We keep getting asked for a Cartesian bale palletizer by people who pack wood shavings, bedding and feed. Today two people per shift stack by hand at the end of the packing line. I want a complete cell: it takes the bags or bales as they arrive, stacks them, fetches its own empty pallets from a stack of at least five, and sends the full pallet out. Some customers put a sheet between layers, so it should be able to lift one. We'd build about 25 a year.

Numbers: up to 50 kg per lift, 700 cycles an hour. Bags are 180 to 600 mm wide and 350 to 1100 mm long; the usual bale is 800 x 400 x 300 mm in film, seven layers high on an 800 x 1200 pallet (120 mm high). A loaded pallet can weigh 2000 kg. The packing line delivers at 845 mm above the floor, and the wrapper's conveyor takes pallets at 595 mm. The sheds are dusty, with 6.8 m clear under the roof and a free area of 8 x 6 m including the fence and an open door. Keep the whole thing under 4 t for the floor. Supply is 400 V three-phase, 12 kW, and air at 6 bar.

Safety matters most. If power, air or any part of the lift fails, the load must not come down on anyone. A knock against a stack mustn't wreck the machine. Nobody may be able to walk in while it runs, yet full pallets have to leave without stopping it. It has to pass an assessment to EN 415-4.

## Design

**Heights, places and moving mass**

The rollers stand at 595 mm and the pallet is 120 mm high, so the first layer lies at 715 mm and a finished stack ends at 2815 mm. The last bale has to pass over its neighbours, so a bale's underside must travel from 715 to 2815 mm. Pick-up belt, pallet line and empty pallets stand side by side under the beams, which makes the portal 5300 mm long, 2000 mm wide and 4200 mm high.

I estimate the moving masses as: head 58 kg, wrist 5, inner mast stage with its motor 42, outer stage 68, carriage 56, bridge 184. With 50 kg of load that is 463 kg.

**Getting 2.2 m of lift under a 6.8 m roof**

A one-piece mast is simpler. It would have to reach from the carriage to the lowest head position and still rise 2210 mm, and its top would then stand at about 6.77 m before any cable loop. That leaves nothing. I take a two-stage telescope: the outer stage moves 1105 mm and two steel-cord belts double that at the head. Its highest point, the cable chain over its top, reaches 6.10 m.

The outer tube is 152 mm square with a 3 mm wall, the inner one 102 mm square with 4 mm. The inner stage runs on size 15 rails. Size 20 blocks are 6 mm taller and would leave 14.8 mm on the far side, where the belt clamp needs 17.5 mm. At the lowest position and peak acceleration, 113 kg x 6.2 m/s² = 700 N acts 1.9 m below the lower blocks. That is 1330 Nm, or about 29 MPa in the inner tube. It bends roughly 3 mm at the bale, and the outer tube adds about as much again.

**A bridge driven at one end**

Driving both ends through a cross shaft keeps the bridge square, but it needs a second rack and two beams that stay parallel over 5 m. I drive and guide the front end only. The far end rides on two 72 mm track rollers on a flat strip, with about 20 mm of sideways room, so the portal's width need not be exact.

The price is yaw. With the carriage at the far end, the peak 2880 N acts 1.37 m from the centre of mass (taking the bridge's own at mid-length), which puts 2880 x 1.37 / 0.692 = 5.7 kN sideways on each of the two size 25 blocks.

The long beams are 152 x 254 x 6.35 mm tube. With the carriage at one end, a beam carries about 3.2 kN and sags 0.9 mm at mid-span. The bridge is the same section because the mast hangs 260 mm off its centre and twists it.

**Drives**

- X: 3.2 Nm x 20 x 0.945 / 0.063 m = 960 N rated, 2880 N peak, 1.98 m/s. The peak gives 463 kg up to 6.2 m/s², less what the rotor takes.
- Y: 590 N rated, 1770 N peak, for 279 kg.
- Z: weight and payload ask 3740 N at the outer stage, because everything on the inner stage counts twice. A 63 mm air cylinder carries 2803 mm² x 0.6 MPa = 1680 N, leaving 2060 N for a motor that gives 3745 N. Its 18 Nm brake holds 18 x 15 / 0.035 = 7700 N, so it needs no help from the air.
- R: 88 Nm turns about 11 kgm² of head and largest bag, so full speed of 180°/s takes 0.4 s.

Each linear axis ends on hydraulic shock absorbers, with two-channel limit switches 10 mm before them.

**If the lift fails**

A sprung 20 mm pin on the outer stage is held back by air. Without air it runs in behind a tooth of a ratchet strip on the inner tube. If a belt breaks, the pin holds the inner stage and the motor brake holds the outer one. If the gearbox breaks, the belts are whole; with the two stages locked together, they cannot let the outer stage move either. One pin covers both.

**The head**

Tines under the bag suit soft sacks, but they need a slotted pick-up place and must be drawn out from under every bag. Side plates work from a plain belt. Each jaw has a 50 mm cylinder giving 985 N. With a rubber lining at a friction of 0.9, two faces hold 1770 N against 490 N of load. A rack pair keeps the jaws centred.

Between bales 15 mm apart, plate and lining take 7.8 mm and the jaws open 7 mm. That uses 14.8 of the 15 mm, so it has to be tried with real bales. A presser then holds the bale down while the plates are drawn up.

Four hook arms fold across the head and swing down to carry a pallet. This saves a separate dispenser: the magazine is a plain table for six pallets. Suction cups at the hook ends lift sheets.

The head hangs on four sprung studs in conical seats. Springs and weight keep it seated up to (4 x 490 + 1060) N x 0.1 m = 300 Nm; peak acceleration asks about 230 Nm. A harder knock tips it and trips a switch.

**Making 25 a year**

That number pays for no casting or press tools. The portal, bridge and mast are sawn S235 tube and laser-cut plate, welded. Seats for the Y, Z and telescope rails are milled after welding. The X pad is too long for that, so its rail is levelled on a peeled shim. The posts are split at 3300 mm, so each end truss is a 2.0 x 0.9 m weldment. Carriage and head are 6061 plate, to keep moving mass down. Conveyor sides are folded sheet. Rails, racks, reducers, motors, cylinders, rollers and mesh are bought.

**Cables, assembly, service**

Cables climb one post and pass through chains on the beam and the bridge. A third chain runs over the outer stage into the inner tube, so like the belts it keeps its length. Bus cable and air hose then hang free down the inner tube, and that length takes the wrist's twist.

At each end the posts are anchored first, then comes the truss; beams and bridge follow. The telescope is built on a bench, its belts clamped through a hatch that later serves inspection, and bolted to the Y blocks whole. Rack drives slide 1.5 mm either way to set the mesh.

**Check against the brief**

- 50 kg: met for Z, by the figures above. At rest the jaws need a friction of 490 / (2 x 985) = 0.25. Whether dusty film gives enough at full acceleration has to be tested.
- 700 cycles an hour: missed on the upper layers. A cycle may take 5.1 s. At the top layer, crossing and lifting one after the other at full speed take 2 x 1465 / 1980 + 2 x 1970 / 1460 = 4.2 s, and ramps, jaws and stripping need about 2 s more. I expect some 580 an hour there, and pallet changes cost extra. To win back the missing 1.1 s, the bridge must cross during part of the lift, where the stack leaves room, and Z needs a faster drive, to be sized within the 12 kW, with its shock absorbers checked for the higher speed.
- Bag width: met at 600 mm, as the jaws open to 620. Missed at 180 mm: the jaws close to just 180, so they touch the narrowest bag without squeezing it. The jaw cylinders need a longer stroke inwards, how much to be tried with filled bags, and the carriers need more room at the presser, which they clear by only 3 mm when closed. Bags 1100 mm long overhang the 570 mm plates by 265 mm at each end, and on 350 mm bags the plates stand out by 110 mm, towards the neighbours; both are to be tested.
- Seven layers: met for bales exactly 300 mm high. Inside the controller's limits the underside reaches from 695 to 2835 mm. That is only 20 mm over a full stack, and bales 3 mm too high use it up: real stacks must be measured, and Z given more travel if they stand higher. A layer measures 819 x 1217 mm, so it overhangs the pallet by about 10 mm all round.
- Own pallets: met, six in the magazine. If Z stopped 10 mm before its lower switch, as the other ends do, the hooks' toes would stand about 5 mm too high to come free of a pallet on the rollers. The controller lets it run to 5 mm before that switch. This brings the head 2 x 5 = 10 mm lower, and the toes pass about 5 mm under deck boards 18 mm thick. That thickness is assumed, so the customers' pallets must be measured. Sheets: missed. The head has the cups, but the cell has no stand for a sheet stack. Where one fits within the cups' reach has to be worked out, and the lift tested.
- 2000 kg pallet: drive met by calculation. 37 Nm x 14/11 / 0.038 m = 1240 N, against about 980 N of rolling drag. But as few as six rollers carry it, 3.3 kN each, and their maker's rating is still to be checked.
- 845 and 595 mm: met, 804 + 38 + 3 at the belt and 557 + 38 at the pallet line.
- Roof: met, 6.10 m. Floor: met, 7.3 x 5.5 m with the door open. Mass: met by estimate, 3.3 t.
- 12 kW: met, the motors' ratings add up to 8.6 kW, which leaves 3.4 kW for losses, controls and the faster Z drive. Air at 6 bar: met, the cylinder forces above are taken at 0.6 MPa.
- Falling load: brake and pin hold the mast at rest, and sprung rod locks keep the jaws shut without air. The fall until the pin is in, and the blow when a tooth lands on it, need a drop test.
- Knocks: to be tested.
- Keeping people out: missed by the cell alone. It has a 2 m fence, an interlocked door, and two light curtains at the exit. The tall curtain is muted above the rollers while a pallet leaves, and blanked at the height of the pallet line. There an infill closes the way on each side; the one on the motor side is 115 mm wide, for a gap of 126 mm. At the back left, two 1245 mm panels with a post between them close what would be an opening of 2.4 m. But the fence is open above the low panel at the infeed, where it relies on the packing line's guard. The cell needs panels of its own there, and a light curtain, muted only for bags, across the opening that is left. The distance of all three curtains from the head has to be worked out from the stopping time, and the panels' places follow from it. EN 415-4 is still to be assessed.
- Dust: rail blocks have wipers; to be tested.

Two weak spots remain. The head could reach posts, trusses and the magazine's guide in the corners, and only the controller's zones prevent it; before release the safety controller must watch these zones. And a full-speed run into the X shock absorbers with the carriage at the far end pushes about 22 kN sideways on each front block. The X rail has no shoulder, so its line must be checked afterwards. Whether blocks and rail screws stand this load has to be worked out; if not, it needs larger blocks, or side clamps on the rail.

The model that follows doesn't yet have the faster Z drive, the longer jaw stroke with its room at the presser, the sheet stand, or the panels and light curtain at the infeed. All of them must be made, and the open tests and the assessment passed, before its release.

design.py (build123d, millimetres) builds the pieces and their assembly, and ends with product, the parts list, where each made piece names the folder of its shop programs. Its other words: bodies: what moves as one, the first standing still; joins: how the copies of a body hold; joints: a tree, each at 0 in the pose drawn; stops: copies that meet at the end of a range; couples: gears, screws, belts and cables; springs: their two ends; cables: drawn only; order: each copy with the way it comes from, and how far; show: about six seconds of the product at work; stands: false if it is held, hung or bolted down; mounted: what a wall, door or bench holds; carries: the load of its use; yearly: how many are made in a year; spec: the ratings, loads, sizes and flows of such a product; drives: what moves each axis; tools: tool points with their payload. Part 1 of 6:

FILE: design.py
"""Cartesian bale palletizer: portal, bridge, telescopic mast, clamp head with pallet hooks, conveyors and guards."""

import math
from collections import namedtuple
from contextlib import contextmanager

from build123d import *


def grid(us, vs):
    return [(u, v) for u in us for v in vs]


def pair(half, about=0):
    return (about - half, about + half)


def square(half_u, half_v=None, about=(0, 0)):
    return grid(pair(half_u, about[0]), pair(half_u if half_v is None else half_v, about[1]))


def row(first, pitch, count):
    return [first + k * pitch for k in range(count)]


def spread(pitch, count, about=0):
    return row(about - pitch * (count - 1) / 2, pitch, count)


def ring(pcd, count, first=0):
    return [(pcd / 2 * math.cos(a), pcd / 2 * math.sin(a)) for a in map(math.radians, row(first, 360 / count, count))]


# ---------------------------------------------------------------- Stock and fasteners
# Plate and bar are the inch sizes next to the metric ones
T2, T3, T5, T6, T8, T10, T13, T16, T19 = 2.28, 3.04, 4.76, 6.35, 7.94, 9.53, 12.7, 15.88, 19.05
INCH = 25.4
BAR10 = 9.525
CLEAR = {3: 3.4, 4: 4.5, 5: 5.5, 6: 6.6, 8: 9, 10: 11, 12: 13.5, 16: 17.5}  # ISO 273 medium
CAP_HEAD = {4: 7, 5: 8.5, 6: 10, 8: 13, 10: 16, 12: 18}  # ISO 4762
BUTTON_HEAD = {3: (5.7, 1.65), 4: (7.6, 2.2), 5: (9.5, 2.75), 6: (10.5, 3.3), 8: (14, 4.4), 10: (17.5, 5.5)}  # ISO 7380
KEY_AF = {4: 3, 5: 4, 6: 5, 8: 6, 10: 8, 12: 10}
PITCH = {3: 0.5, 4: 0.7, 5: 0.8, 6: 1, 8: 1.25, 10: 1.5, 12: 1.75, 16: 2, 20: 2.5, 33: 1.5}
WASHERS = {6: (6.4, 12, 1.6), 8: (8.4, 16, 1.6)}  # ISO 7089
DOWEL_FIT = 0.02  # a dowel is so much tight in one piece and loose in the other
PRESS = 0.08  # interference of the rings that are pressed in or on
SUNK_6 = 13.44  # head of ISO 10642 M6
RIVET, RIVET_THREAD = 9, (3.5, 12)  # M6 rivet nuts carry the threads in thin walls
LIMITER = {5: 7.5, 6: 9}  # holes for the steel sleeves that take a screw's load through plastic
# Screws on moving links are grade 12.9 or 10.9 and go in with medium thread locker

# ---------------------------------------------------------------- Portal
PORTAL_X, PORTAL_Y, PORTAL_Z = 5300, 2000, 4200
POST, POST_WALL, POST_R = 6 * INCH, 6.35, 12
BEAM_H = 10 * INCH
BEAM_L, CHORD_L = PORTAL_X - 2 * POST, PORTAL_Y - 2 * POST
FOOT, ANCHORS = 320, square(130)
RIB_W, RIB_H, RIB_AT = 75, 220, 55
SPLICE_Z = 3300  # the post is split here; heights below count from it
SPLICE_ROWS, SPLICE_HALF = (-225, -125, -25, 25, 125, 225), 38
SPLICE_W, SPLICE_L = 4.5 * INCH, 500  # plates inside the post
HEAD_L = PORTAL_Z - T5 - SPLICE_Z
WEB_W, WEB_H, WEB_WALL = 4 * INCH, 1.5 * INCH, 3  # lower chord, upright and diagonals
WEB_X = POST_R + WEB_W / 2
TIE_Z = 3383  # middle of the lower chord
TRUSS_H = PORTAL_Z - BEAM_H - TIE_Z - WEB_H / 2
DIAGONAL_RUN, DIAGONAL_ANGLE = (CHORD_L - WEB_H) / 2, 31
GUSSET_L, GUSSET_LOW, GUSSET_TOP = 620, -700, -80  # heights from the top of the portal
GUSSET_BOLTS = grid(row(230, 110, 4), (-210, -120))
CLEAT, CLEAT_L, CLEAT_AT, CLEAT_ROWS = 4 * INCH, 200, 65, pair(65)
NUT_PLATE_IN, NUT_PLATE_END, NUT_PLATE_H = 5, 585, 180  # welded inside the ends of beams and chords
END_BLOCK, END_BLOCK_ROWS = (INCH, 3 * INCH), (-57, -22)
HATCH, HATCH_X = (300, 130), 2130  # cover on the inside of the rear beam
HATCH_BOLTS = square(135, 50)
TRAY_W, TRAY_H, TRAY_L, TRAY_Y, TRAY_Z = 135, 40, 2360, -107.5, -215
TRAY_XS, TRAY_SPAN = pair(TRAY_L / 2, 2680), spread(760, 3)
TRAY_SCREW_Y, TRAY_BOLTS = -58, [(-14, 65), (14, 65)]

# ---------------------------------------------------------------- Guides, racks and drives
# Profile rails to ISO 12090, with a screw in every hole
RAIL_PITCH = 60
SKIM = 0.5  # what is milled off a guide's seat after welding, and the shim where no cutter reaches
RAILS = {  # size: rail width and height, screw, seat of its head; block width, length and height, its holes and thread
    25: dict(w=23, h=22, screw=6, seat=13, block_w=48, block_l=84, top=40, holes=square(17.5), thread=6, tap=9),
    20: dict(w=20, h=17.5, screw=5, seat=9, block_w=44, block_l=78, top=30, holes=square(18, 16), thread=5, tap=7.5),
    15: dict(w=15, h=12.5, screw=4, seat=7, block_w=34, block_l=57, top=24, holes=square(13), thread=4, tap=6)}
X_RAIL_L, Y_RAIL_L, Z_RAIL_L, T_RAIL_L = 4980, 1670, 1560, 1640  # the blocks stay on them with the dampers pushed right in
RACKS = {3: (29, 9), 2.5: (24, 8), 2: (20, 7)}  # module: square section, screw line from the back
BACKLASH = 0.15
X_TEETH, Y_TEETH, Z_TEETH, HOOK_TEETH, SYNC_TEETH = 42, 40, 28, 30, 20
X_R, Y_R, Z_R, HOOK_R, SYNC_R = 1.5 * X_TEETH, 1.25 * Y_TEETH, 1.25 * Z_TEETH, HOOK_TEETH, SYNC_TEETH
X_RACK_L, Y_RACK_L, Z_RACK_L, RACK_PITCH = 4980, 1320, 1220, 160
X_RACK_OFF = 3  # it stands clear of the beam and is lined up with the rail
SERVOS = {  # frame: IEC 60072 spigot, half the hole square, screw, shaft and its length
    100: dict(spigot=95, holes=40.7, screw=6, shaft=24, out=45),
    80: dict(spigot=70, holes=31.8, screw=5, shaft=19, out=35)}
SERVO_FLANGE = 10
DRIVES = {  # motor frame and length; reducer size, height, ratio and input (None: in line); spigot, holes, screw; output shaft, reach, wheel width
    "X": dict(frame=100, length=240, size=115, high=70, ratio=20, bent=None, spigot=80, holes=35.4, screw=8, shaft=25, reach=65.4, wide=29),
    "Y": dict(frame=80, length=200, size=90, high=200, ratio=20, bent=(155, 80), spigot=60, holes=28, screw=6, shaft=20, reach=34.8, wide=24),
    "Z": dict(frame=100, length=290, size=115, high=120, ratio=15, bent=(60, 115), spigot=80, holes=35.4, screw=8, shaft=25, reach=74, wide=24),
    "R": dict(frame=80, length=190, size=90, high=70, ratio=20, bent=None, spigot=60, holes=28, screw=6, shaft=20, reach=69, wide=36)}
SPIGOT_PLAY, MESH_SET = 0.06, 1.5  # each rack drive slides so far either way in its seat to set the mesh
DAMPER_D, DAMPER_NUT, BUTTON = 33, (40, 6.4), (25, 10)  # shock absorbers M33 x 1.5 end each linear axis
X_DAMPER, DAMPER = (85, 140), (30, 85)  # stroke and body
LIMIT_AHEAD = 10  # the limit switches trip so far before the dampers; the controller stops as far again before them, but only 5 before Z's lower one
SWITCH_REACH, SWITCH_GAP, FLAG, X_FLAG_H, Y_FLAG_H = 25, 3, (2.5 * INCH, INCH), 37.5, 43.5

BRIDGE_X, MAST_Y, OUTER_Z, INNER_Z, HEAD_TURN = 2140, 945, 3372, 2525, 30
X_RANGE, Y_RANGE, Z_RANGE = (-1295, 2720), (-570, 650), (-465, 640)  # from damper to damper
R_RANGE = (-180 - HEAD_TURN, 180 - HEAD_TURN)
JAW, LINING, JAW_RANGE = 203, 3, (-110, 110)  # half the gap between the clamp plates, and the rubber on each
JAW_RELEASE, BALE_GAP = 7, 15  # the jaws open only so far in a layer, which has room for them between its bales
HOOK_STROKE, PIN_STROKE = 55, 15
PRESSER_RANGE = (-200, 25)  # it holds a bale down until the clamp plates are out of the layer

# ---------------------------------------------------------------- Bridge: x from its centre, z from the top of the portal
TRUCK_X, TRUCK_Y, SHOE_X, SHOE_Y = (-640, 200), 150, (-330, 200), -175
TRUCK_Z = BAR10 + RAILS[25]["top"]
X_BLOCKS, BLOCK_SEAT = (-557, 135), 51
X_DAMPER_TIPS, X_DAMPER_AT, DAMPER_LUG = (-555, 135), (124, 28), (42, 24)  # under the truck
STOP_BLOCK, DAMPER_PROUD = (4 * INCH, 1.25 * INCH, 1.75 * INCH), 5
X_PINION = (110, -X_RACK_OFF - (RACKS[3][0] - 3) - X_R)
X_SWITCH, TRUCK_SEAM = (-320, 25), -390
PAD_W, TRACK_W, LEDGE_H = 1.75 * INCH, 3 * INCH, 47.625
GIRDER_WALL, GIRDER_Z, GIRDER_Y = POST_WALL, TRUCK_Z + T16, (T13, 1910)
GIRDER_TOP = GIRDER_Z + BEAM_H
CHEEK_TOP = 355
WHEEL_D, WHEEL_W, WHEEL_STUD, WHEEL_XS = 72, 29, 24, pair(190)  # stud track roller KR 72
WHEEL_THREAD = (-24.5, -49.5)
WHEEL_SEAT, WHEEL_Z, TRACK_Y = WHEEL_STUD + 0.02, BAR10 + WHEEL_D / 2, 1898
STUB, STUB_WALL, STUB_H, STUB_X = 3 * INCH, 3, 95, -490
STRUT_W, STRUT_RUN, STRUT_ANGLE, STRUT_Z = 2 * INCH, -POST / 2 - STUB_X - STUB / 2, 22, 125
Y_RAIL_ZS, Y_MID = pair(75, GIRDER_Z + BEAM_H / 2), MAST_Y + sum(Y_RANGE) / 2
Y_TRAY_X, Y_TRAY_Z, Y_TRAY_L, Y_TRAY_BOLTS = 170, 192.5, 1500, spread(680, 3)

# ---------------------------------------------------------------- Carriage: x and y from the mast's axis, z as on the bridge
OUTER, OUTER_WALL, OUTER_R, OUTER_L = 6 * INCH, 3, 8, 1930
PLATE_X = OUTER / 2 + BAR10 + RAILS[20]["top"]
MAST_OFF = PLATE_X + T19 + RAILS[25]["top"] + BAR10 + POST / 2  # from the bridge's centre
PLATE_HALF, PLATE_Z, PLATE_NOTCH = 215, (-20, 375), (185, 75)  # the notches clear beams and truck
Y_DAMPER_AT, BRIDGE_STOP_Z = (PLATE_X + T19 / 2 - MAST_OFF, GIRDER_Z + BEAM_H / 2), (-112, 53)  # on the bridge
SHELF_Z = PLATE_Z[1] + T16
Y_BLOCKS, Z_BLOCKS, Z_RAIL_YS = pair(150), (25, 325), pair(48)
SHELF_BOLTS = [(PLATE_X + T19 / 2, y) for y in spread(70, 6)]
SHELF_DOWELS, SHELF_EDGE, DOWEL = grid([PLATE_X + T19 / 2], pair(140)), 92, (6, 30)
DOWEL_SLOT = (10, DOWEL[0] + 0.05)  # the dowel nearer the Y pinion places the shelf; the other only squares it, in a slot that points at the first
Y_PINION = (195, 230)
Y_RACK_X = Y_PINION[0] + Y_R + RACKS[2.5][0] - 2.5 - MAST_OFF  # its back, on the bridge
Z_RACK_X = OUTER / 2 + 8  # its back
Z_PINION = (Z_RACK_X + RACKS[2.5][0] - 2.5 + Z_R, SHELF_Z + 70)
Z_BRACKET_Y = -RACKS[2.5][0] / 2 - DRIVES["Z"]["reach"]
Z_BRACKET_BOLTS, Z_BRACKET_DOWELS = (grid(spread(25, count, 177), [Z_BRACKET_Y + T19 / 2]) for count in (3, 2))
Z_RIB_X, Z_RIB_ROWS, Z_RIB_YS = 211.5, (40, 105), (-30, 25)  # props the bracket against the pinion's overhang
Z_RIB_BOLTS = grid([Z_RIB_X], Z_RIB_YS)
Y_SWITCH, Z_SWITCH = (310, -50), (-50, OUTER / 2 + BAR10 + SWITCH_GAP + SWITCH_REACH, SHELF_Z + 25)
Z_SWITCH_BOLTS = grid(pair(13, Z_SWITCH[0]), [Z_SWITCH[1] - T19 / 2])
BALANCER, BALANCER_Z, BALANCER_BOLTS = (-80, -165), 210, square(50, 25)  # its nose hangs so far under the shelf's top
OVERRUN = DAMPER[0] + 5  # of the balancer at each end, so that the dampers stop the mast
SILENCER = (22, 45)  # on its upper port
BALANCER_STROKE = Z_RANGE[1] - Z_RANGE[0] + 2 * OVERRUN
CHAIN_BRACKET_X, CHAIN_BRACKET_BOLTS = -189.2, grid([-220], (120, 158))
CARRIAGE_BOX, CARRIAGE_BOX_SIZE, CARRIAGE_BOX_BOLTS = (35, -202), (76, 70, 80), grid(pair(25), [0])

# ---------------------------------------------------------------- Mast: z from the lower end of each stage
INNER, INNER_WALL, INNER_R, INNER_L = 4 * INCH, 4, 7, 1830
INNER_Y = OUTER / 2 - OUTER_WALL - RAILS[15]["top"] - INNER / 2
Z_RAIL_AT, Z_RACK_AT, T_RAIL_AT = 915, 1200, 1005
Z_PAD_W, Z_RIB_W, T_RAIL_XS, T_BLOCKS = 1.25 * INCH, 15 / 16 * INCH, pair(26), (45, 385)
T_SEAT, DOUBLER_H = (36, 160), 66  # half the width of the milled seat of the inner rails, and its start; plates behind their blocks
FACE_HALF = 66  # doublers and pad reach from corner to corner of the outer tube
MAST_STOP, MAST_STOP_X, Z_DAMPER_AT = (3 * INCH, 5 * INCH), 43.5, (41.5, 35)  # leg and length; the damper stands near the carriage plate
DAMPER_OUT = DAMPER[0] + BUTTON[1] + DAMPER_PROUD
Z_STOPS = (PORTAL_Z + PLATE_Z[1] - Z_RANGE[1] - DAMPER_OUT - OUTER_Z, PORTAL_Z + SHELF_Z - Z_RANGE[0] + DAMPER_OUT - OUTER_Z)
BELT_W, BELT_T, BELT_X, BELT_SEAT, TREAD_W = 20, 4.5, 23, 20.4, 22  # two steel-cord belts AT10
BELT_XS = pair(13, BELT_X)
IDLER_D, IDLER_RIM, IDLER_W, IDLER_OUT = 50, 57, 56, 45
IDLER_Y = INNER_Y - INNER / 2 - T8 - BELT_T - IDLER_D / 2
IDLER_GAP, IDLER_BORE, AXLE_HOLE, TAKE_UP = 62, 28, 12.2, 8  # the gap lies between the cheeks; the axle moves in their slots
JACK_AT, JACK_LUG, JACK_Z = 7.5, 20, 19  # two jack screws lift the upper axle to tension the belts
BALL_D, BALL_OD, BALL_W, BALL_SPLIT, BALL_SEAT = 12, 37, 12, 19.5, 36.99  # bearing 6301
GRIP_W, GRIP_L, GRIP_Z = 76.2, 160, 1690  # the inner stage's clamp holds 16 teeth of each belt
ANCHOR_L, RETURN_L = 230, 80  # the anchor holds 15 teeth of each upper end and 8 of each lower end
GRIP_BOLTS, ANCHOR_GRIP_BOLTS = (grid(pair(30), spread(pitch, 4)) for pitch in (40, 60))
WINDOW, WINDOW_AT = (84, 172), (BELT_X, GRIP_Z + INNER_Z - OUTER_Z)  # through it the inner clamp is fitted and inspected
MAST_HATCH, MAST_HATCH_BOLTS = (90, 220), square(30, 98, WINDOW_AT)
ANCHOR_T, ANCHOR_Y = 1.25 * INCH, IDLER_Y - IDLER_D / 2  # inner side of the outer run
ANCHOR_BOLTS = [(x, ANCHOR_Y - 20) for x in pair(15, BELT_X)]
PIN_D, PIN_Z, PIN_CASE, PIN_BOLTS = 20, 90, 70, grid(pair(34), [0])  # fall-arrest pin
PIN_HOLE, PIN_GAP = 25, 3
CATCH_ROOT, CATCH_TIP, CATCH_LAND, CATCH_BASE, CATCH_ZS = 5, 18, 8, 20, row(292, 60, 21)  # ratchet on the inner tube: the undersides of its teeth
PIN_NOSE = OUTER / 2 + T13 - INNER / 2 - CATCH_TIP - PIN_GAP
SIGHT_D, SIGHT_ZS, KEY_HOLE = 8.5, row(337, 60, 18), 12.5
MAST_PLUGS = grid([-45], (1670, 1905))  # two screws shut sight holes in the outer tube
EAR_GUSSET_Y, EAR_GUSSET_H = (BALANCER[1] + 20, -32), 110  # it laps the outer tube's side and carries the ear that the balancer lifts
END_STOP_Z, END_STOP_BOLTS, END_DROP = 20, grid(pair(14), [INCH]), 525  # the inner stage can drop no further than this
CABLE_HOLE_D, BUS_HOLE_D, CABLE_HOLE, BUS_HOLE = 25, 14.5, (20, 55), (-15, 92)

# ---------------------------------------------------------------- Wrist: z from the foot of the inner stage
PILLARS, PILLAR_D, PILLAR_L = square(70), INCH, 145
RING_Z = -T19 - PILLAR_L - T16  # top of the crossed-roller ring RU 85
RING_OD, RING_ID, RING_W, RING_SPLIT = 120, 55, 15, 85
RING_SEAT, RING_SINK = T19 - T16, (9.5, 5.4)  # its recess in the plate; the counterbores of its outer ring
RING_OUTER, RING_INNER = ring(105, 8, 22.5), ring(65, 8, 22.5)
HUB_D, HUB_T, HUB_STEP, HUB_BORE, HUB_SEAT = 160, 15, 3, 25, 45
HUB_Z = RING_Z - RING_W - HUB_STEP - HUB_T
TOOL_BOLTS, TOOL_DOWEL, TOOL_PIN, PILOT = ring(125, 6), ring(125, 1, 30), (10, 24), (80, 6)  # tool flange ISO 9409-1-125-6-M10
R_MOTOR_X, R_SMALL, R_LARGE, R_BELT_W = -158, 49.6, 99.2, 30  # HTD 8M, 20 and 40 teeth
R_PULLEY_Z = -DRIVES["R"]["reach"] - DRIVES["R"]["wide"]
R_SWITCH, R_FLAG = (70, 0), (0, 68)  # it sees a screw head in the hub
# The head hangs in four conical seats. A knock anywhere lifts or tips it out of them, and the switch at the nearest stud trips after 5.3 mm
STUDS, STUD_D, STUD_HOLE, STUD_L = square(100), 16, 19, 70
CONE_D, CONE_RIM, TOOL_HALF = 27, 3, 122
BUFFER_D, BUFFER_L, CRASH_SWITCH_H = 40, 45, 37
CRASH_GAP = STUD_L - CONE_RIM - T13
CRASH_SPRING = dict(wire=4, outer=28, active_coils=6, free_length=70)  # 490 N each: the head stays seated up to 300 Nm
HEAD_Z = HUB_Z - T13 - CRASH_GAP

# ---------------------------------------------------------------- Head: x along the bale, z from the top of its plate
HEAD_X, HEAD_Y, HEAD_RIM = 290, 390, 34
BUMPERS, CRASH_SWITCHES, CRASH_BOLTS = [(0, -85), (0, 85), (-95, -45), (95, 45)], square(62, 100), grid([0], pair(9))
JAW_BEAM_XS, JAW_BEAM_H, JAW_BEAM_YS = pair(185), 76, (*pair(20), *pair(371))  # each carries a rail size 15
JAW_RAIL_L, JAW_BLOCKS = 760, pair(35)
JAW_RAIL_Z = -T13 - JAW_BEAM_H
JAW_BLOCK_BOLTS = [p for x, y in grid(JAW_BEAM_XS, JAW_BLOCKS) for p in square(13, about=(x, y))]
CARRIER_Z = JAW_RAIL_Z - RAILS[15]["top"]  # its top
CARRIER_X, CARRIER_Y = 300, pair(56)
UPRIGHT_W, UPRIGHT_XS, UPRIGHT_END = 1.5 * INCH, spread(130, 3), -345
UPRIGHT_TOPS = [(x + dx, -T19 / 2) for x in UPRIGHT_XS for dx in pair(10)]
CLAMP_L, CLAMP_Z, CLAMP_BAR_H, CLAMP_ROWS = 570, (-535, UPRIGHT_END + 2.5 * INCH), 2.5 * INCH, (-329, -297)
CYLINDERS = {50: dict(side=64, dead=106), 63: dict(side=75, dead=121)}  # ISO 15552, rod 20 with M16 x 1.5
ROD_D, ROD_NOSE, ROD_THREAD, MOUNT_H, MOUNT_HALF = 20, 37, 32, 40, 22
LOCK_L, JAW_LOCK, HOOK_LOCK = 70, 64, 72  # rod locks, sprung shut and opened by air: length and sides
SENSOR_T = 10  # position transmitters on the barrels
JAW_CYLINDER_X, LUG_Y = 105, 35
JAW_STROKE = JAW_RANGE[1] - JAW_RANGE[0]
JAW_CYLINDER_Y = JAW + JAW_RANGE[0] + LUG_Y - ROD_NOSE - LOCK_L
JAW_MOUNTS, HOOK_MOUNTS = (-60, -290), (-25, -136)  # from the cylinder's front face
SYNC_X, SYNC_RACK_L, SYNC_END, SYNC_BOLTS = 260, 390, 45, pair(30)
SYNC_POST, SYNC_TAPS = INCH, {6: 18, 10: 26}
SYNC_OFF = SYNC_R + RACKS[2][0] - 2 - RACKS[2][1]  # from the idler to the racks' screws
KEEPER_D = 0.75 * INCH  # a post behind each rack holds it in mesh
KEEPERS = grid(pair(SYNC_R + RACKS[2][0] - 2 + 0.1 + KEEPER_D / 2, SYNC_X), [0])
PRESSER_STROKE = PRESSER_RANGE[1] - PRESSER_RANGE[0]
PRESSER_L, PRESSER_BOLTS, PAD_BOLTS, PAD = PRESSER_STROKE + 65, square(40, 14), square(20, 14), (400, 110)
BALE_TOP = -350
HOOK_Y, HOOK_Z, HOOK_FOLD, HOOK_L = 330, MOUNT_H, 10, 720
HOOK_SHAFT, HOOK_WALL, HOOK_X, HOOK_PLANES = 19.05, 2.5, -322, (370, 402)  # inner faces of the two crossing arms: 45 clear of the corner blocks of an EPAL 1
TOE, TOE_ROOT, TOE_TIP = 60, 16, 26  # the toe still rises 5 degrees when its arm lies against an 800 pallet
HOOK_PLUMB = math.radians(90 - HOOK_FOLD) * HOOK_R  # the stroke at which the rod is locked for the cups to lie flat
HOOK_HUB_L, HOOK_PIN, HOOK_BOLTS = 30, 11, ring(50, 4, 45)
HOOK_ROD, HOOK_RACK_L = 200, 170
HOOK_RACK_Z = HOOK_R + 10.25  # screw in the rack's end
HOUSING_BOLTS, GUIDE_Z, GUIDE_YS = [(y, -HOOK_Z - T13 / 2) for y in pair(32)], 56, pair(14)
RACK_GUIDE, BUSH_SEAT = (1.5 * INCH, 15.875), 25
CUP_BOLTS = [(620, 0), (650, 0)]
BOX_AT, BOX_BOLTS = (-55, -402), square(70, 20)
VALVES_AT, VALVES_BOLTS = (185, 0), square(25, 32)

# ---------------------------------------------------------------- Cable chains: width, height, bend radius
X_CHAIN, Y_CHAIN, Z_CHAIN, AIR_CHAIN = (85, 38, 111), (70, 32, 75), (56, 35, 100), (30, 16, 48)
X_CHAIN_AT, X_CHAIN_RUNS = (-240, -120), (1060, 1620)  # moving end on the bridge; from the bend to each end
RISER_X, RISER_HOLE, CHEEK_SLOT, GIRDER_HOLE, GIRDER_HOLE_Y = -130, (130, 76), (80, 40), 50, 150  # the cables' way through truck and girder
Y_CHAIN_Y, Y_CHAIN_RUNS = -228, (400, 360)
Z_CHAIN_AT, Z_CHAIN_RUNS = (-5, OUTER_L + 40), (1087, 545)  # y and height of the bend; to the inner stage and to the carriage
Z_CHAIN_LANES = (-12.5, -2.5, 8.5, 18.5, -20)  # bus, air, R motor's power and feedback, R switch
Z_CHAIN_X = INNER / 2 - INNER_WALL - 0.4 - Z_CHAIN[1] / 2 - Z_CHAIN[2]
SADDLE_BOLTS = grid(pair(20, Z_CHAIN_X), [Z_CHAIN_AT[1] + 5])
AIR_CHAIN_AT, AIR_CHAIN_RUNS = (45, 1845), (390, 420)

# ---------------------------------------------------------------- Worked out from the above
BALANCER_NOSE = PORTAL_Z + SHELF_Z - BALANCER_Z - OUTER_Z - Z_RANGE[1] - OVERRUN
Y_CABLE_Z = PLATE_Z[1] - Y_CHAIN[1] / 2 - 2 * Y_CHAIN[2]
HOOK_NOSE = HOOK_ROD - (CYLINDERS[50]["dead"] + 2 * HOOK_STROKE) / 2
PRESSER_END = BALE_TOP + T6 + T13  # from the top of its cylinder
WRIST_BOX = (112, -40)
WRIST_BOX_BOLTS = grid([WRIST_BOX[0]], pair(30, WRIST_BOX[1]))

# ---------------------------------------------------------------- Infeed: x from its middle, y from the middle of each section
LINK = 12.7  # chain ISO 606 08B-1: the rollers stand whole links apart, and a loop joins each to the next
INFEED_X, INFEED_HALF, INFEED_Z = 615, 380, (713, 840)
TABLE_Y, TABLE_L, BELT_Y, BELT_L = -605, 2120, 1200, 1490
TABLE_LEGS, BELT_LEGS, LEG_ROWS = (-525, 455), pair(440), (730, 752)
TABLE_ROLLER, TABLE_AXLE_Z, TABLE_PITCH, TABLE_ROLLERS = 50, 820, 6 * LINK, 28
DRUM, DRUM_YS, DRUM_Z, BAND_W, BAND_T = 76, pair(700), 804, 600, 3
TABLE_MOTOR, BELT_MOTOR = (11 * TABLE_PITCH, 762), (590, 765)  # y and z of the gearmotors
LEG, LEG_WALL, LEG_R, LEG_Z, RUNG_Z, STRETCHER_Z = 2 * INCH, 4, 6, (90, 775), 245, 330
LEG_X = INFEED_HALF - T3 - LEG / 2
BED_L, BED_BOLTS = 1220, grid(spread(500, 3), [822])
GUIDE_RAIL_X, GUIDE_RAIL_Y, GUIDE_ROD_YS, GUIDE_ROD_Z, GUIDE_ROD_L = 215, (-650, 310), pair(280), 895, 260
FLARE_L, FLARE_ANGLE = 540, 15  # the guides open to the table's width
GUIDE_CLAMP_ROWS = (770, 792)
GUIDE_RAIL_H, STRIP, STRIP_YS, STRIP_BOLTS = 2 * INCH, INCH, pair(642), grid(pair(17), [831])
EYE_HALF, EYE_RISE, PALLET_EYE_RISE, EARTH_LANE_Z = 12, 95, 250, 36
EYE_BOLTS = grid(pair(EYE_HALF), [0])
TABLE_EYE, BELT_EYE = (985, 785), (380, 740)
TAB_BOLT = (27, 780)

# ---------------------------------------------------------------- Pallet line: three sections
LINE_ROLLER, LINE_AXLE_Z, LINE_PITCH, LINE_ROLLERS = 76, 557, 14 * LINK, 8
LINE_X, LINE_HALF, LINE_Z, LINE_L, LINE_FRONT = 2080, 640, (310, 600), LINE_ROLLERS * LINE_PITCH, -2820
LINE_YS = row(LINE_FRONT + LINE_L / 2, LINE_L, 3)
LINE_MOTOR, LINE_TIES, LINE_FEET = (2 * LINE_PITCH, 381), grid(spread(560, 3), [355]), pair(495)
LINE_END_BOLTS, LINE_EYE = grid(pair(LINE_HALF - 22), spread(100, 3, 450)), (590, 515)
MUTING_YS, LINE_EARTH = (-LINE_EYE[0], -350), (-120, LINE_EYE[1])
LINE_PORT_YS, LINE_PORT_Z, LINE_CLUSTER, LINE_PAIRS = pair(320), 365, [(u, v + 490) for u, v in ring(96, 4)], grid(pair(420), (345, 385))  # spare fixing holes of the plain side
LINE_FLANGE, GUARD_DEPTH, LINE_GUARD_BOLTS = 42, 57, grid([-27], spread(600, 3))  # a guard shuts the chains in
TIE_D, LUG, LUG_Z = 1.25 * INCH, 2 * INCH, (320, 358.1)
SPROCKETS, SPROCKET_W = {50: 36.6, 76: 48.6}, 7.2  # roller: root of its twin sprocket, of 11 or 14 teeth
CHAIN_T, CHAIN_W = 10.2, 17  # from the root to the plates' edge; over the pins
MOTOR_SPROCKET, MOTOR_HOLE, MOTOR_BOLTS, MOTOR_SLOT = SPROCKETS[50], 58, square(48, 28), 14  # the slots tension the drive chains
AXLE_FLATS, AXLE_PLAY = {10: 8, 15: 12}, 0.5  # spanner flats keep the rollers' axles from turning
SPROCKET_ROWS, CHAIN_ROOM = (12, 34), 46  # from the inside of the side
TROUGH_Z, TROUGH_X = pair(33, TABLE_AXLE_Z), -T3 - CHAIN_ROOM - T2  # a trough and its cover shut the table's chains in: their middles, and the face where they lap
TROUGH_Y, TROUGH_LAP, HUB_SLOT = (-TABLE_L / 2, 700), 12, 29  # it ends inside the fence, short of the gearmotor's chain and screws
TROUGH_BOLTS = grid(spread(5 * TABLE_PITCH, 5, -TABLE_PITCH), [TABLE_AXLE_Z])

# ---------------------------------------------------------------- Load
PALLET, BOARD, BALE = (800, 1200, 120), 18, (800, 402, 300)
FULL_Y, FILLING_Y, LAYERS = -2210, 825, 7

# ---------------------------------------------------------------- Pallet magazine: from the middle of its table
MAGAZINE, MAGAZINE_Z, EMPTY_PALLETS = (4050, 850), 1230, 6
MAG_TUBE, MAG_WALL, MAG_R, MAG_LEGS, MAG_RAIL_Y, MAG_RUNG_Z = 4 * INCH, 3.4, 8, square(350, 370), (-600, 620), 650
MAG_BACK_X, MAG_TOP, MAG_KNEE = (-650, 600), 2800, 310
KNEE_L = MAG_KNEE * math.sqrt(2) - LEG
MAG_PLATE_Y = MAG_RAIL_Y[1] + 12

# ---------------------------------------------------------------- Guards
GUARD, GUARD_WALL, GUARD_H = 3 * INCH, 3, 1996
GUARD_ANCHORS = grid(pair(75), [0])
MESH_CLAMP_ZS = (260, 900, 1180, 1860)
WIRE, MESH_W, MESH_H, MESH_Z, MESH_FOLDS, FOLD_DEPTH, MESH_OFF = 4, 44, 40, (160, 1960), (200, 960, 1120, 1920), 18, 32
LEFT_X, RIGHT_X, EXIT_XS, BACK_Y = -540, 5700, (1160, 4900), 2500
GUARD_POSTS = {  # x, y and the turn of the foot
    "back left": (LEFT_X, BACK_Y, 0), "latch": (LEFT_X, 1490, 0), "hinge": (LEFT_X, 620, 0), "front left": (LEFT_X, -390, 0), "infeed": (EXIT_XS[0], -550, 0),
    "left curtain": (EXIT_XS[0], -1490, 0), "left exit": (EXIT_XS[0], -1350, 0), "right curtain": (EXIT_XS[1], -1990, 0), "right exit": (EXIT_XS[1], -1850, 0),
    "right inner": (EXIT_XS[1], -400, 0), "front right": (RIGHT_X, -400, 0), "right": (RIGHT_X, 1050, 0), "back right": (RIGHT_X, BACK_Y, 0),
    "lamp": (EXIT_XS[1], BACK_Y, 90), "back": (3150, BACK_Y, 90), "back end": (1950, BACK_Y, 90), "back middle": (705, BACK_Y, 90),
    "middle": (2890, -1490, 90)}  # beside the pallet line
PANELS = [("latch", "back left"), ("front left", "hinge"), ("infeed", "left exit"), ("right exit", "right inner"), ("front right", "right inner"),
          ("front right", "right"), ("right", "back right"), ("back right", "lamp"), ("lamp", "back"), ("back", "back end"),
          ("back end", "back middle"), ("back middle", "back left")]
LOW_PANEL_STEP, LOW_PANEL_TOPS = 700, (1040, 680)  # it steps down under the infeed
DOOR_TUBE, DOOR_Y, DOOR_Z, HINGE_AT = INCH, (55, 890), (100, 1995), (-72, 45)  # from the hinge post
DOOR_WALL, DOOR_R, SILL = 3, 4, (1.5 * INCH, 7.938)
DOOR_X = -(GUARD + DOOR_TUBE) / 2
HANDLE_ZS = (950, 1170)
LOCK, LOCK_Z = (90, GUARD, 115), 16
CURTAINS = {"Light curtain": (MESH_CLAMP_ZS[0], MESH_CLAMP_ZS[1], 680), "Exit curtain": (MESH_CLAMP_ZS[0], MESH_CLAMP_ZS[3], 1800)}  # screws and length
CURTAIN_OFF, INFILL_Y, INFILL_W, MOTOR_INFILL_W = 26, -1430, 225, 115
SUPPLY_BOX_Z, AIR_UNIT_Z, EARTH_AT, SERVICE_HALF = 1300, 1000, (-35, 1520), 55  # on the far side of the right front post
BELT_DRIVEN = (DRUM_YS[1], DRUM_Z)  # the drum that the gearmotor turns


# ================================================================ Features
AXES = {"X": (1, 0, 0), "Y": (0, 1, 0), "Z": (0, 0, 1)}
CUT = Mode.SUBTRACT


def plane(axis, level):
    """The sketch plane across an axis: its points read (y, z), (x, z) or (x, y)."""
    return {"X": Plane.YZ.offset(level), "Y": Plane.XZ.offset(-level), "Z": Plane.XY.offset(level)}[axis]


def point(axis, level, at):
    return {"X": (level, *at), "Y": (at[0], level, at[1]), "Z": (*at, level)}[axis]


def pull(sketch, axis, span, mode=Mode.ADD):
    extrude(sketch.sketch, amount=span[1] - span[0], dir=AXES[axis], mode=mode)


def pad(axis, span, corners, r=0, mode=Mode.ADD):
    """An outline with rounded corners, extruded."""
    with BuildSketch(plane(axis, span[0])) as outline:
        Polygon(*corners, align=None)
        if r:
            fillet(outline.vertices(), r)
    pull(outline, axis, span, mode)


def slab(axis, span, us, vs, r=0, mode=Mode.ADD):
    pad(axis, span, [(us[0], vs[0]), (us[1], vs[0]), (us[1], vs[1]), (us[0], vs[1])], r, mode)


def block(xs, ys, zs, mode=Mode.ADD):
    slab("Z", sorted(zs), sorted(xs), sorted(ys), mode=mode)


def boss(axis, span, d, at=((0, 0),), mode=Mode.ADD):
    with BuildSketch(plane(axis, span[0])) as circles:
        with Locations(*at):
            Circle(d / 2)
    pull(circles, axis, span, mode)


def holes(axis, span, d, at=((0, 0),)):
    """A hole of a thread's own size is tapped."""
    boss(axis, span, d, at, CUT)


def slots(axis, span, length, width, at, angle=0):
    with BuildSketch(plane(axis, span[0])) as openings:
        with Locations(*at):
            SlotOverall(length, width, rotation=angle)
    pull(openings, axis, span, CUT)


def hexagon(span, across_flats, mode=Mode.ADD):
    with BuildSketch(plane("Z", span[0])) as flats:
        RegularPolygon(across_flats / 2, 6, major_radius=False)
    pull(flats, "Z", span, mode)


def box_tube(axis, span, w, h, wall, r=None):
    r = r or 2 * wall
    with BuildSketch(plane(axis, span[0])) as section:
        RectangleRounded(w, h, r)
        RectangleRounded(w - 2 * wall, h - 2 * wall, r - wall, mode=CUT)
    pull(section, axis, span)


def angle_bar(span, t, leg=CLEAT):
    """Along z, with its legs on +x and +y."""
    pad("Z", span, [(0, 0), (leg, 0), (leg, t), (t, t), (t, leg), (0, leg)])


def brace(run, angle, w, h, wall):
    """A box tube along x, mitred at both ends to rise at an angle between two upright faces."""
    half, lean = run / 2 / math.cos(math.radians(angle)), h * math.tan(math.radians(angle))
    box_tube("X", pair(half + h), w, h, wall)
    pad("Y", pair(w), [(-half - lean, -h), (half - lean, -h), (half + lean, h), (-half + lean, h)], mode=Mode.INTERSECT)


def turned(profile, mode=Mode.ADD):
    """A profile of (diameter, z), revolved about z."""
    with BuildSketch(Plane.XZ) as half:
        Polygon(*[(d / 2, z) for d, z in profile], align=None)
    revolve(half.sketch, Axis.Z, mode=mode)


def folded(axis, span, path, t, r):
    """Sheet of thickness t along the mid line path, bent to the inner radius r."""
    with BuildSketch(plane(axis, span[0])) as section:
        with BuildLine():
            FilletPolyline(*path, radius=r + t / 2)
        trace(line_width=t)
    pull(section, axis, span)


def tapped(axis, span, d, at=((0, 0),), pitch=None, male=False):
    """The threads of a bought unit."""
    return [{"male": male, "d": d, "pitch": pitch or PITCH[d], "from": point(axis, span[0], p), "to": point(axis, span[1], p)} for p in at]


def stations(length, pitch):
    """Screw places along a rail or rack, from its middle."""
    return spread(pitch, int((length - 40) // pitch) + 1)


def along(length, pitch, across=0, middle=0):
    return [(middle + s, across) for s in stations(length, pitch)]


def swapped(points):
    return [(v, u) for u, v in points]


def moved(points, du=0, dv=0):
    return [(u + du, v + dv) for u, v in points]


# ================================================================ Standard parts
def cap_screw(d, length):
    with BuildPart() as screw:
        turned([(0, -length), (d - 1, -length), (d, 0.5 - length), (d, 0), (CAP_HEAD[d], 0), (CAP_HEAD[d], d), (0, d)])
        hexagon((0.45 * d, d), KEY_AF[d], CUT)
    return screw.part


def button_screw(d, length):
    across, high = BUTTON_HEAD[d]
    with BuildPart() as screw:
        turned([(0, -length), (d, -length), (d, 0), (across, 0), (0.92 * across, 0.4 * high), (0.75 * d, high), (0, high)])
        hexagon((0.35 * high, high), 0.6 * d, CUT)
    return screw.part


def sunk_screw(d, length):
    with BuildPart() as screw:
        turned([(0, -length), (d, -length), (d, (d - SUNK_6) / 2), (SUNK_6, 0), (0, 0)])
        hexagon((-0.4 * d, 0), 4, CUT)
    return screw.part


def hex_nut(d, across_flats, high):
    with BuildPart() as nut:
        hexagon((0, high), across_flats)
        holes("Z", (0, high), d)
    return nut.part


def lock_nut(d, across_flats, body, high):
    with BuildPart() as nut:
        hexagon((0, body), across_flats)
        turned([(d, body), (0.94 * across_flats, body), (0.8 * across_flats, high), (d, high)])
        holes("Z", (0, high), d)
    return nut.part


def sleeve(bore, outside, high):
    with BuildPart() as part:
        boss("Z", (0, high), outside)
        holes("Z", (0, high), bore)
    return part.part


def bushing(hole, bore, flange=1.5):
    """Pressed into a hole from +z."""
    with BuildPart() as part:
        turned([(bore, -6), (hole - 1, -6), (hole, -5), (hole, 0), (hole + 5, 0), (hole + 5, flange), (bore, flange)])
    return part.part


def tube_plug(size, wall, r=None):
    r = r or 2 * wall
    slab("Z", (0, 4), pair(size / 2), pair(size / 2), r)
    slab("Z", (-12, 0), pair(size / 2 - wall), pair(size / 2 - wall), r - wall)
    slab("Z", (-12, 0), pair(size / 2 - wall - 2), pair(size / 2 - wall - 2), 1, CUT)


def tube_cap(size, wall, r=None):
    with BuildPart() as cap:
        tube_plug(size, wall, r)
    return cap.part


def floor_anchor(d, grip):
    """What stands above the floor of an expansion anchor, with its washer and nut."""
    with BuildPart() as anchor:
        boss("Z", (-grip, 1.4 * d), d)
        boss("Z", (0, 0.2 * d), 1.9 * d)
        hexagon((0.2 * d, d), 1.5 * d)
    return anchor.part


def profile_rail(size, length):
    """Along x, standing on z = 0."""
    s = RAILS[size]
    w, h = s["w"] / 2, s["h"]
    side = [(w, 0), (w, 0.3 * h), (w - 2.5, 0.45 * h), (w - 2.5, 0.6 * h), (w, 0.75 * h), (w, h)]
    with BuildPart() as rail:
        pad("X", pair(length / 2), side + [(-y, z) for y, z in reversed(side)])
        with Locations(*[(x, y, h) for x, y in along(length, RAIL_PITCH)]):
            CounterBoreHole(CLEAR[s["screw"]] / 2, CAP_HEAD[s["screw"]] / 2 + 0.5, h - s["seat"], h)
    return rail.part


def guide_block(size):
    s = RAILS[size]
    w, h, low = s["w"] / 2 + 0.03, s["h"], 0.25 * s["h"]
    side = [(w, low), (w, 0.3 * h), (w - 2.5, 0.45 * h), (w - 2.5, 0.6 * h), (w, 0.75 * h), (w, h + 0.03)]
    with BuildPart() as part:
        block(pair(s["block_l"] / 2), pair(s["block_w"] / 2), (low, s["top"]))
        pad("X", pair(s["block_l"]), side + [(-y, z) for y, z in reversed(side)], mode=CUT)
        holes("Z", (s["top"] - s["tap"], s["top"]), s["thread"], s["holes"])
    return part.part


def block_threads(size):
    s = RAILS[size]
    return tapped("Z", (s["top"], s["top"] - s["tap"]), s["thread"], s["holes"])


def gear_rack(module, length):
    """Along x with a gap at its middle; its back lies on y = 0 and its teeth point to -y."""
    high, pitch, lean = RACKS[module][0], math.pi * module, math.tan(math.radians(20))
    half = pitch / 4 + BACKLASH / 2
    count = int(length / 2 / pitch - 0.5)
    gaps = [(x + side * (half + y * lean), module - high - y) for x in spread(pitch, 2 * count + 1)
            for side, y in ((-1, module), (-1, -1.25 * module), (1, -1.25 * module), (1, module))]
    pad("Z", (0, high), [(-length / 2, -high), *gaps, (length / 2, -high), (length / 2, 0), (-length / 2, 0)])


def screwed_rack(module, length):
    high, line = RACKS[module]
    with BuildPart() as rack:
        gear_rack(module, length)
        with Locations(*[(x, y, high) for x, y in along(length, RACK_PITCH, -line)]):
            CounterBoreHole(CLEAR[6] / 2, 5.25, 7, high)
    return rack.part


def spur_teeth(module, teeth, span):
    """Involute teeth, 20 degrees, one of them on +x."""
    r, pressure = module * teeth / 2, math.radians(20)
    base = r * math.cos(pressure)

    def half_tooth(radius):
        angle = math.acos(min(base / radius, 1))
        return math.pi / 2 / teeth + math.tan(pressure) - pressure - math.tan(angle) + angle

    flank = [(radius, half_tooth(radius)) for radius in (r - 1.25 * module, r - 0.5 * module, r, r + 0.5 * module, r + module)]
    tooth = [(radius, -half) for radius, half in flank] + flank[::-1]
    pad("Z", span, [(radius * math.cos(a + half), radius * math.sin(a + half)) for a in row(0, math.tau / teeth, teeth) for radius, half in tooth])


def shaft_key(d, span, play=0.0, mode=Mode.ADD):
    """Parallel key to DIN 6885."""
    wide = 8 if d > 22 else 6
    block((0, d / 2 + 2.7 + 4 * play), pair(wide / 2 + play), span, mode)


def clamped_pinion(module, teeth, drive):
    s = DRIVES[drive]
    with BuildPart() as pinion:  # drawn as one with its clamp bush
        spur_teeth(module, teeth, (0, s["wide"]))
        holes("Z", (0, s["wide"]), s["shaft"])
    return pinion.part


def seat_size(drive):
    wide = DRIVES[drive]["spigot"] + SPIGOT_PLAY
    return wide + 2 * MESH_SET, wide


def reducer_seat(drive, axis, span, centre, angle=0):
    """The spigot's slot points at the rack; the screws have as much room."""
    s = DRIVES[drive]
    slots(axis, span, *seat_size(drive), [centre], angle)
    holes(axis, span, s["screw"] + 2 * MESH_SET, square(s["holes"], about=centre))


def damper(stroke, body):
    """Its button ends at z = 0; the rod is drawn as one with the body"""
    across, high = BUTTON
    front = -high - stroke
    with BuildPart() as absorber:
        turned([(0, 0), (across - 2, 0), (across, -1), (across, -high), (10, -high), (10, front), (DAMPER_D, front), (DAMPER_D, front - body), (0, front - body)])
    return absorber.part


def damper_thread(stroke, body):
    front = -BUTTON[1] - stroke
    return tapped("Z", (front, front - body), DAMPER_D, male=True)


def dowel(d, length):
    with BuildPart() as pin:
        turned([(0, 0), (0.8 * d, 0), (d, 0.1 * d), (d, length - 0.1 * d), (0.8 * d, length), (0, length)])
    return pin.part


def servo_case(drive):
    """Flange on z = 0, body toward +z: stator, brake, encoder and two plugs."""
    size, length = DRIVES[drive]["frame"], DRIVES[drive]["length"]
    s, half, corner = SERVOS[size], size / 2, 0.2 * size
    with BuildPart() as case:
        slab("Z", (0, SERVO_FLANGE), pair(half), pair(half), 4)
        pad("Z", (SERVO_FLANGE, length - 35), [(sx * a, sy * b) for sx, sy, order in ((1, 1, 1), (-1, 1, -1), (-1, -1, 1), (1, -1, -1))
                                               for a, b in ((half, half - corner), (half - corner, half - corner), (half - corner, half))[::order]])
        boss("Z", (length - 35, length), size - 8)
        boss("Z", (-3, 0), s["spigot"])
        boss("Y", (0, half + 22), 22, [(0, length - 58), (0, length - 18)])
        holes("Z", (0, SERVO_FLANGE), CLEAR[s["screw"]], square(s["holes"]))
        turned([(0, -3), (s["shaft"] + 0.06, -3), (s["shaft"] + 0.06, 20), (0.55 * size + 1, 20), (0.55 * size + 1, length - 85), (s["shaft"] + 0.06, length - 85),
                (s["shaft"] + 0.06, length - 70), (0.7 * size + 1, length - 70), (0.7 * size + 1, length - 60), (s["shaft"] + 0.06, length - 60), (s["shaft"] + 0.06, length - 25),
                (41, length - 25), (41, length - 15), (0, length - 15)], CUT)
    return case.part


def servo_rotor(drive):
    """Shaft with magnets, brake disc and encoder disc."""
    size, length = DRIVES[drive]["frame"], DRIVES[drive]["length"]
    s = SERVOS[size]
    with BuildPart() as rotor:
        boss("Z", (-s["out"], length - 20), s["shaft"])
        boss("Z", (20.1, length - 85.1), 0.55 * size)
        boss("Z", (length - 69, length - 61), 0.7 * size)
        boss("Z", (length - 22, length - 19), 40)
    return rotor.part


def motor_face(drive):
    """Axis, level and centre of the face that the motor is screwed to."""
    s = DRIVES[drive]
    return ("X", s["bent"][1], (0, s["bent"][0])) if s["bent"] else ("Z", s["high"], (0, 0))


def reducer_case(drive):
    """Mounting face on z = 0, output toward -z."""
    s = DRIVES[drive]
    motor, half = SERVOS[s["frame"]], s["size"] / 2
    axis, face, centre = motor_face(drive)
    with BuildPart() as case:
        slab("Z", (0, 22), pair(half), pair(half), 8)
        boss("Z", (22, s["high"] - 2), s["size"] - 6)
        if s["bent"]:
            slab("Z", (centre[1] - half + 4, s["high"] - 4), pair(half), pair(half), 8)
            boss("X", (0, face), s["frame"] - 22, [centre])
            holes("Z", (s["high"] - 5, s["high"]), 0.6 * s["size"])
        slab(axis, (face - 16, face), pair(s["frame"] / 2, centre[0]), pair(s["frame"] / 2, centre[1]), 4)
        boss("Z", (-12, 0), s["spigot"])
        boss("Z", (3 - s["reach"], 0), 2 * s["shaft"] + 6)
        holes("Z", (0, 16), s["screw"], square(s["holes"]))
        holes(axis, (face - 14, face), motor["screw"], square(motor["holes"], about=centre))
        holes(axis, (face - 4, face), motor["spigot"] + SPIGOT_PLAY, [centre])
        holes(axis, (input_end(drive) - 0.2, face), motor["shaft"] + 16.06, [centre])
        holes("Z", (-s["reach"], 0), s["shaft"] + 10.06)
        holes("Z", (0, output_top(drive) + 0.1), 2 * s["shaft"] + 10.06)
    return case.part


def output_top(drive):
    s = DRIVES[drive]
    return s["high"] - 15 if s["bent"] else input_end(drive) - 0.3


def input_end(drive):
    s = DRIVES[drive]
    return s["shaft"] + 5.3 if s["bent"] else s["high"] - SERVOS[s["frame"]]["out"] - 5


def reducer_input(drive):
    """The clamping hub and first gear, placed like the motor."""
    motor, face = SERVOS[DRIVES[drive]["frame"]], motor_face(drive)[1]
    with BuildPart() as hub:
        boss("Z", (input_end(drive) - face, -6), motor["shaft"] + 16)
        holes("Z", (-motor["out"] - 1, -6), motor["shaft"])
    return hub.part


def reducer_output(drive):
    s = DRIVES[drive]
    end = 0.5 - s["reach"] - s["wide"]
    with BuildPart() as shaft:
        boss("Z", (0.1, output_top(drive)), 2 * s["shaft"] + 10)
        boss("Z", (-s["reach"], 0.1), s["shaft"] + 10)
        boss("Z", (end, -s["reach"]), s["shaft"])
        if drive == "R":
            shaft_key(s["shaft"], (end + 2, -s["reach"]))
        holes("Z", (end, end + 18), 6)
    return shaft.part

def reducer_threads(drive):
    s = DRIVES[drive]
    motor, (axis, face, centre) = SERVOS[s["frame"]], motor_face(drive)
    return tapped("Z", (0, 16), s["screw"], square(s["holes"])) + tapped(axis, (face, face - 14), motor["screw"], square(motor["holes"], about=centre))


def output_thread(drive):
    end = 0.5 - DRIVES[drive]["reach"] - DRIVES[drive]["wide"]
    return tapped("Z", (end, end + 18), 6)


def cylinder_barrel(bore, stroke, mounts=(), through=False):
    """Front face on z = 0, rod toward +z, feet toward -y, ports toward +y."""
    half, length = CYLINDERS[bore]["side"] / 2, CYLINDERS[bore]["dead"] + stroke
    slab("Z", (-length, 0), pair(half - 3), pair(half - 3), 12)
    for z in (-length, -32):
        slab("Z", (z, z + 32), pair(half), pair(half), 6)
        boss("Y", (0, half + 12), 14, [(0, z + 16)])
    boss("Z", (-length - 12 * through, 12), 40)
    for z in mounts:
        block(pair(half), (-MOUNT_H, -half + 16), pair(10, z))
    if mounts:
        holes("Y", (-MOUNT_H, 14 - MOUNT_H), 6, grid(pair(MOUNT_HALF), mounts))
    holes("Z", (35 - length, -35), bore + 0.06)
    holes("Z", (-length - 12 if through else -36, 12), ROD_D + 0.06)


def rod_lock(span, side):
    """On an end of a barrel, with its port toward +y."""
    slab("Z", span, pair(side / 2), pair(side / 2), 6)
    boss("Y", (0, side / 2 + 12), 14, [(0, sum(span) / 2)])
    holes("Z", span, ROD_D + 0.06)


def position_transmitter(bore, stroke):
    """Along the +x side of a barrel, between its end caps."""
    face = CYLINDERS[bore]["side"] / 2 - 3
    block((face, face + SENSOR_T), pair(7), (36 - CYLINDERS[bore]["dead"] - stroke, -36))


def mount_threads(mounts):
    return tapped("Y", (-MOUNT_H, 14 - MOUNT_H), 6, grid(pair(MOUNT_HALF), mounts))


def piston_rod(bore, stroke, nose, through=False):
    """Drawn right in, with its shoulder at z = nose."""
    length = CYLINDERS[bore]["dead"] + stroke
    piston = (35 - length, -35 - stroke)
    tail = sum(piston) - nose if through else piston[0]
    with BuildPart() as rod:
        boss("Z", piston, bore)
        boss("Z", (tail, nose), ROD_D)
        boss("Z", (tail - ROD_THREAD * through, nose + ROD_THREAD), 16)
    return rod.part


def rod_thread(shoulder, way=1):
    return tapped("Z", (shoulder, shoulder + way * ROD_THREAD), 16, pitch=1.5, male=True)


def cable_chain(size, runs, link=50, hole=5):
    """The bend lies round the origin on -x, the runs go to +x. Both ends have steel brackets with tie combs; drawn rigid, with the upper one only"""
    wide, high, r = size
    with BuildPart() as chain:
        with BuildSketch(plane("Y", -wide / 2)) as band:
            with BuildLine():
                Line((runs[0], r), (0, r))
                ThreePointArc((0, r), (-r, 0), (0, -r))
                Line((0, -r), (runs[1], -r))
            trace(line_width=high - 4)
        pull(band, "Y", pair(wide / 2))
        block((-2 * r, max(runs)), pair(wide / 2 - 4), pair(2 * r), CUT)
        bend = round(math.pi * r / link) + 1
        links = [Location((x, z), turn) for z, turn, run in ((r, 90, runs[0]), (-r, 270, runs[1])) for x in row(link / 2, link, int(run / link - 0.6))]
        links += [Rot(0, 0, a) * Pos(r, 0) for a in spread(180 / bend, bend, 180)]
        with BuildSketch(plane("Y", -wide / 2)) as bars:
            with Locations(*links):
                with Locations((high / 2 - 1.5, 0), (1.5 - high / 2, 0)):
                    Rectangle(3, 0.5 * link * min(1, r / 110))
        pull(bars, "Y", pair(wide / 2))
        block((runs[0] - 24, runs[0]), pair(wide / 2), (r + high / 2 - 6, r + high / 2))
        holes("Z", (r + high / 2 - 6, r + high / 2), hole, chain_bolts(size, runs))
    return chain.part


def chain_bolts(size, runs):
    return [(runs[0] - 12, y) for y in pair(size[0] / 2 - 9)]


def chain_threads(size, runs):
    top = size[2] + size[1] / 2
    return tapped("Z", (top, top - 6), 5, chain_bolts(size, runs))


def wheel_loop(wheels, t, span):
    """A closed belt or chain in the x-y plane, anticlockwise round wheels (x, y, diameter)."""
    runs = list(zip(wheels, wheels[1:] + wheels[:1]))
    leave = [math.atan2(b[1] - a[1], b[0] - a[0]) - math.acos((a[2] - b[2]) / 2 / math.dist(a[:2], b[:2])) for a, b in runs]

    def on(wheel, angle, grow):
        return wheel[0] + (wheel[2] / 2 + grow) * math.cos(angle), wheel[1] + (wheel[2] / 2 + grow) * math.sin(angle)

    with BuildPart() as loop:
        for grow, mode in ((t, Mode.ADD), (0, CUT)):
            with BuildSketch(plane("Z", span[0])) as outline:
                with BuildLine():
                    for (a, b), come, go in zip(runs, leave[-1:] + leave, leave):
                        ThreePointArc(on(a, come, grow), on(a, come + (go - come) % math.tau / 2, grow), on(a, go, grow))
                        Line(on(a, go, grow), on(b, go, grow))
                make_face()
            pull(outline, "Z", span, mode)
    return loop.part


def belt_loop(centres, diameters, t, span):
    """On two wheels that stand on the x axis."""
    return wheel_loop([(x, 0, d) for x, d in zip(centres, diameters)], t, span)


# ================================================================ Portal
def splice_holes(rows):
    """The gusset covers the top row on the faces toward y."""
    holes("X", pair(POST), CLEAR[10], grid(pair(SPLICE_HALF), rows))
    holes("Y", pair(POST), CLEAR[10], grid(pair(SPLICE_HALF), [z for z in rows if z < SPLICE_ROWS[-1]]))


def make_post_foot():
    with BuildPart() as foot:
        slab("Z", (0, T19), pair(FOOT / 2), pair(FOOT / 2), 10)
        holes("Z", (0, T19), 19, ANCHORS + [(0, 0)])
    return foot.part


def make_post():
    with BuildPart() as post:
        box_tube("Z", (T19 - SPLICE_Z, 0), POST, POST, POST_WALL, POST_R)
        splice_holes(SPLICE_ROWS[:3])
        holes("X", (0, POST), 6, moved(grid(pair(SERVICE_HALF), (SUPPLY_BOX_Z, AIR_UNIT_Z)) + [EARTH_AT], 0, -SPLICE_Z))
    return post.part


def make_foot_rib():
    with BuildPart() as rib:
        pad("Y", pair(T10 / 2), [(0, 0), (RIB_W, 0), (RIB_W, 15), (12, RIB_H), (0, RIB_H)])
    return rib.part


def make_splice_plate():
    with BuildPart() as plate:
        block((-BAR10, 0), pair(SPLICE_W / 2), pair(SPLICE_L / 2))
        holes("X", (-BAR10, 0), 10, grid(pair(SPLICE_HALF), SPLICE_ROWS))
    return plate.part


def make_post_head():
    with BuildPart() as head:
        box_tube("Z", (0, HEAD_L), POST, POST, POST_WALL, POST_R)
        splice_holes(SPLICE_ROWS[3:])
        holes("Y", (-POST, 0), 6, [(0, PORTAL_Z - SPLICE_Z + z) for z in END_BLOCK_ROWS])
    return head.part


def make_post_cap():
    with BuildPart() as cap:
        slab("Z", (0, T5), pair(POST / 2), pair(POST / 2), POST_R)
    return cap.part


def make_top_chord():
    with BuildPart() as chord:
        box_tube("Y", pair(CHORD_L / 2), POST, BEAM_H, POST_WALL, POST_R)
        holes("X", (0, POST), CLEAR[10], grid(pair(CHORD_L / 2 - CLEAT_AT), CLEAT_ROWS))
    return chord.part


def make_lower_chord():
    with BuildPart() as chord:
        box_tube("Y", pair(CHORD_L / 2), WEB_W, WEB_H, WEB_WALL)
    return chord.part


def make_truss_upright():
    with BuildPart() as upright:
        box_tube("Z", (0, TRUSS_H), WEB_W, WEB_H, WEB_WALL)
    return upright.part


def make_truss_diagonal():
    with BuildPart() as diagonal:
        brace(DIAGONAL_RUN, DIAGONAL_ANGLE, WEB_W, WEB_H, WEB_WALL)
    return diagonal.part


def make_corner_gusset():
    with BuildPart() as gusset:
        pad("Y", pair(T10 / 2), [(8, GUSSET_LOW), (POST - 4, GUSSET_LOW), (GUSSET_L, -BEAM_H), (GUSSET_L, GUSSET_TOP), (8, GUSSET_TOP)], 5)
        holes("Y", pair(T10), CLEAR[10], GUSSET_BOLTS)
    return gusset.part


def make_corner_cleat():
    with BuildPart() as cleat:
        angle_bar(pair(CLEAT_L / 2), BAR10)
        for axis in "XY":
            holes(axis, (0, BAR10), CLEAR[10], grid([CLEAT_AT], CLEAT_ROWS))
    return cleat.part


def make_gusset_nut_plate():
    with BuildPart() as plate:
        block((POST + NUT_PLATE_IN, NUT_PLATE_END), pair(T13 / 2), pair(SPLICE_W / 2, (GUSSET_BOLTS[0][1] + GUSSET_BOLTS[1][1]) / 2))
        holes("Y", pair(T13), 10, GUSSET_BOLTS)
    return plate.part


def make_cleat_nut_plate():
    with BuildPart() as plate:
        block((NUT_PLATE_IN, NUT_PLATE_IN + CLEAT), pair(T13 / 2), pair(NUT_PLATE_H / 2))
        holes("Y", pair(T13), 10, grid([CLEAT_AT], CLEAT_ROWS))
    return plate.part


def long_beam():
    """Its top is z = 0, its outer face is toward -y."""
    with BuildSketch(plane("X", -BEAM_L / 2)) as section:
        with Locations((0, -BEAM_H / 2)):
            RectangleRounded(POST, BEAM_H, POST_R)
            RectangleRounded(POST - 2 * POST_WALL, BEAM_H - 2 * POST_WALL, POST_R - POST_WALL, mode=CUT)
    pull(section, "X", pair(BEAM_L / 2))
    holes("Y", (-POST, 0), CLEAR[10], [(side * (PORTAL_X / 2 - x), z) for side in (-1, 1) for x, z in GUSSET_BOLTS])
    holes("Y", (0, POST), CLEAR[10], grid(pair(BEAM_L / 2 - CLEAT_AT), [z - BEAM_H / 2 for z in CLEAT_ROWS]))
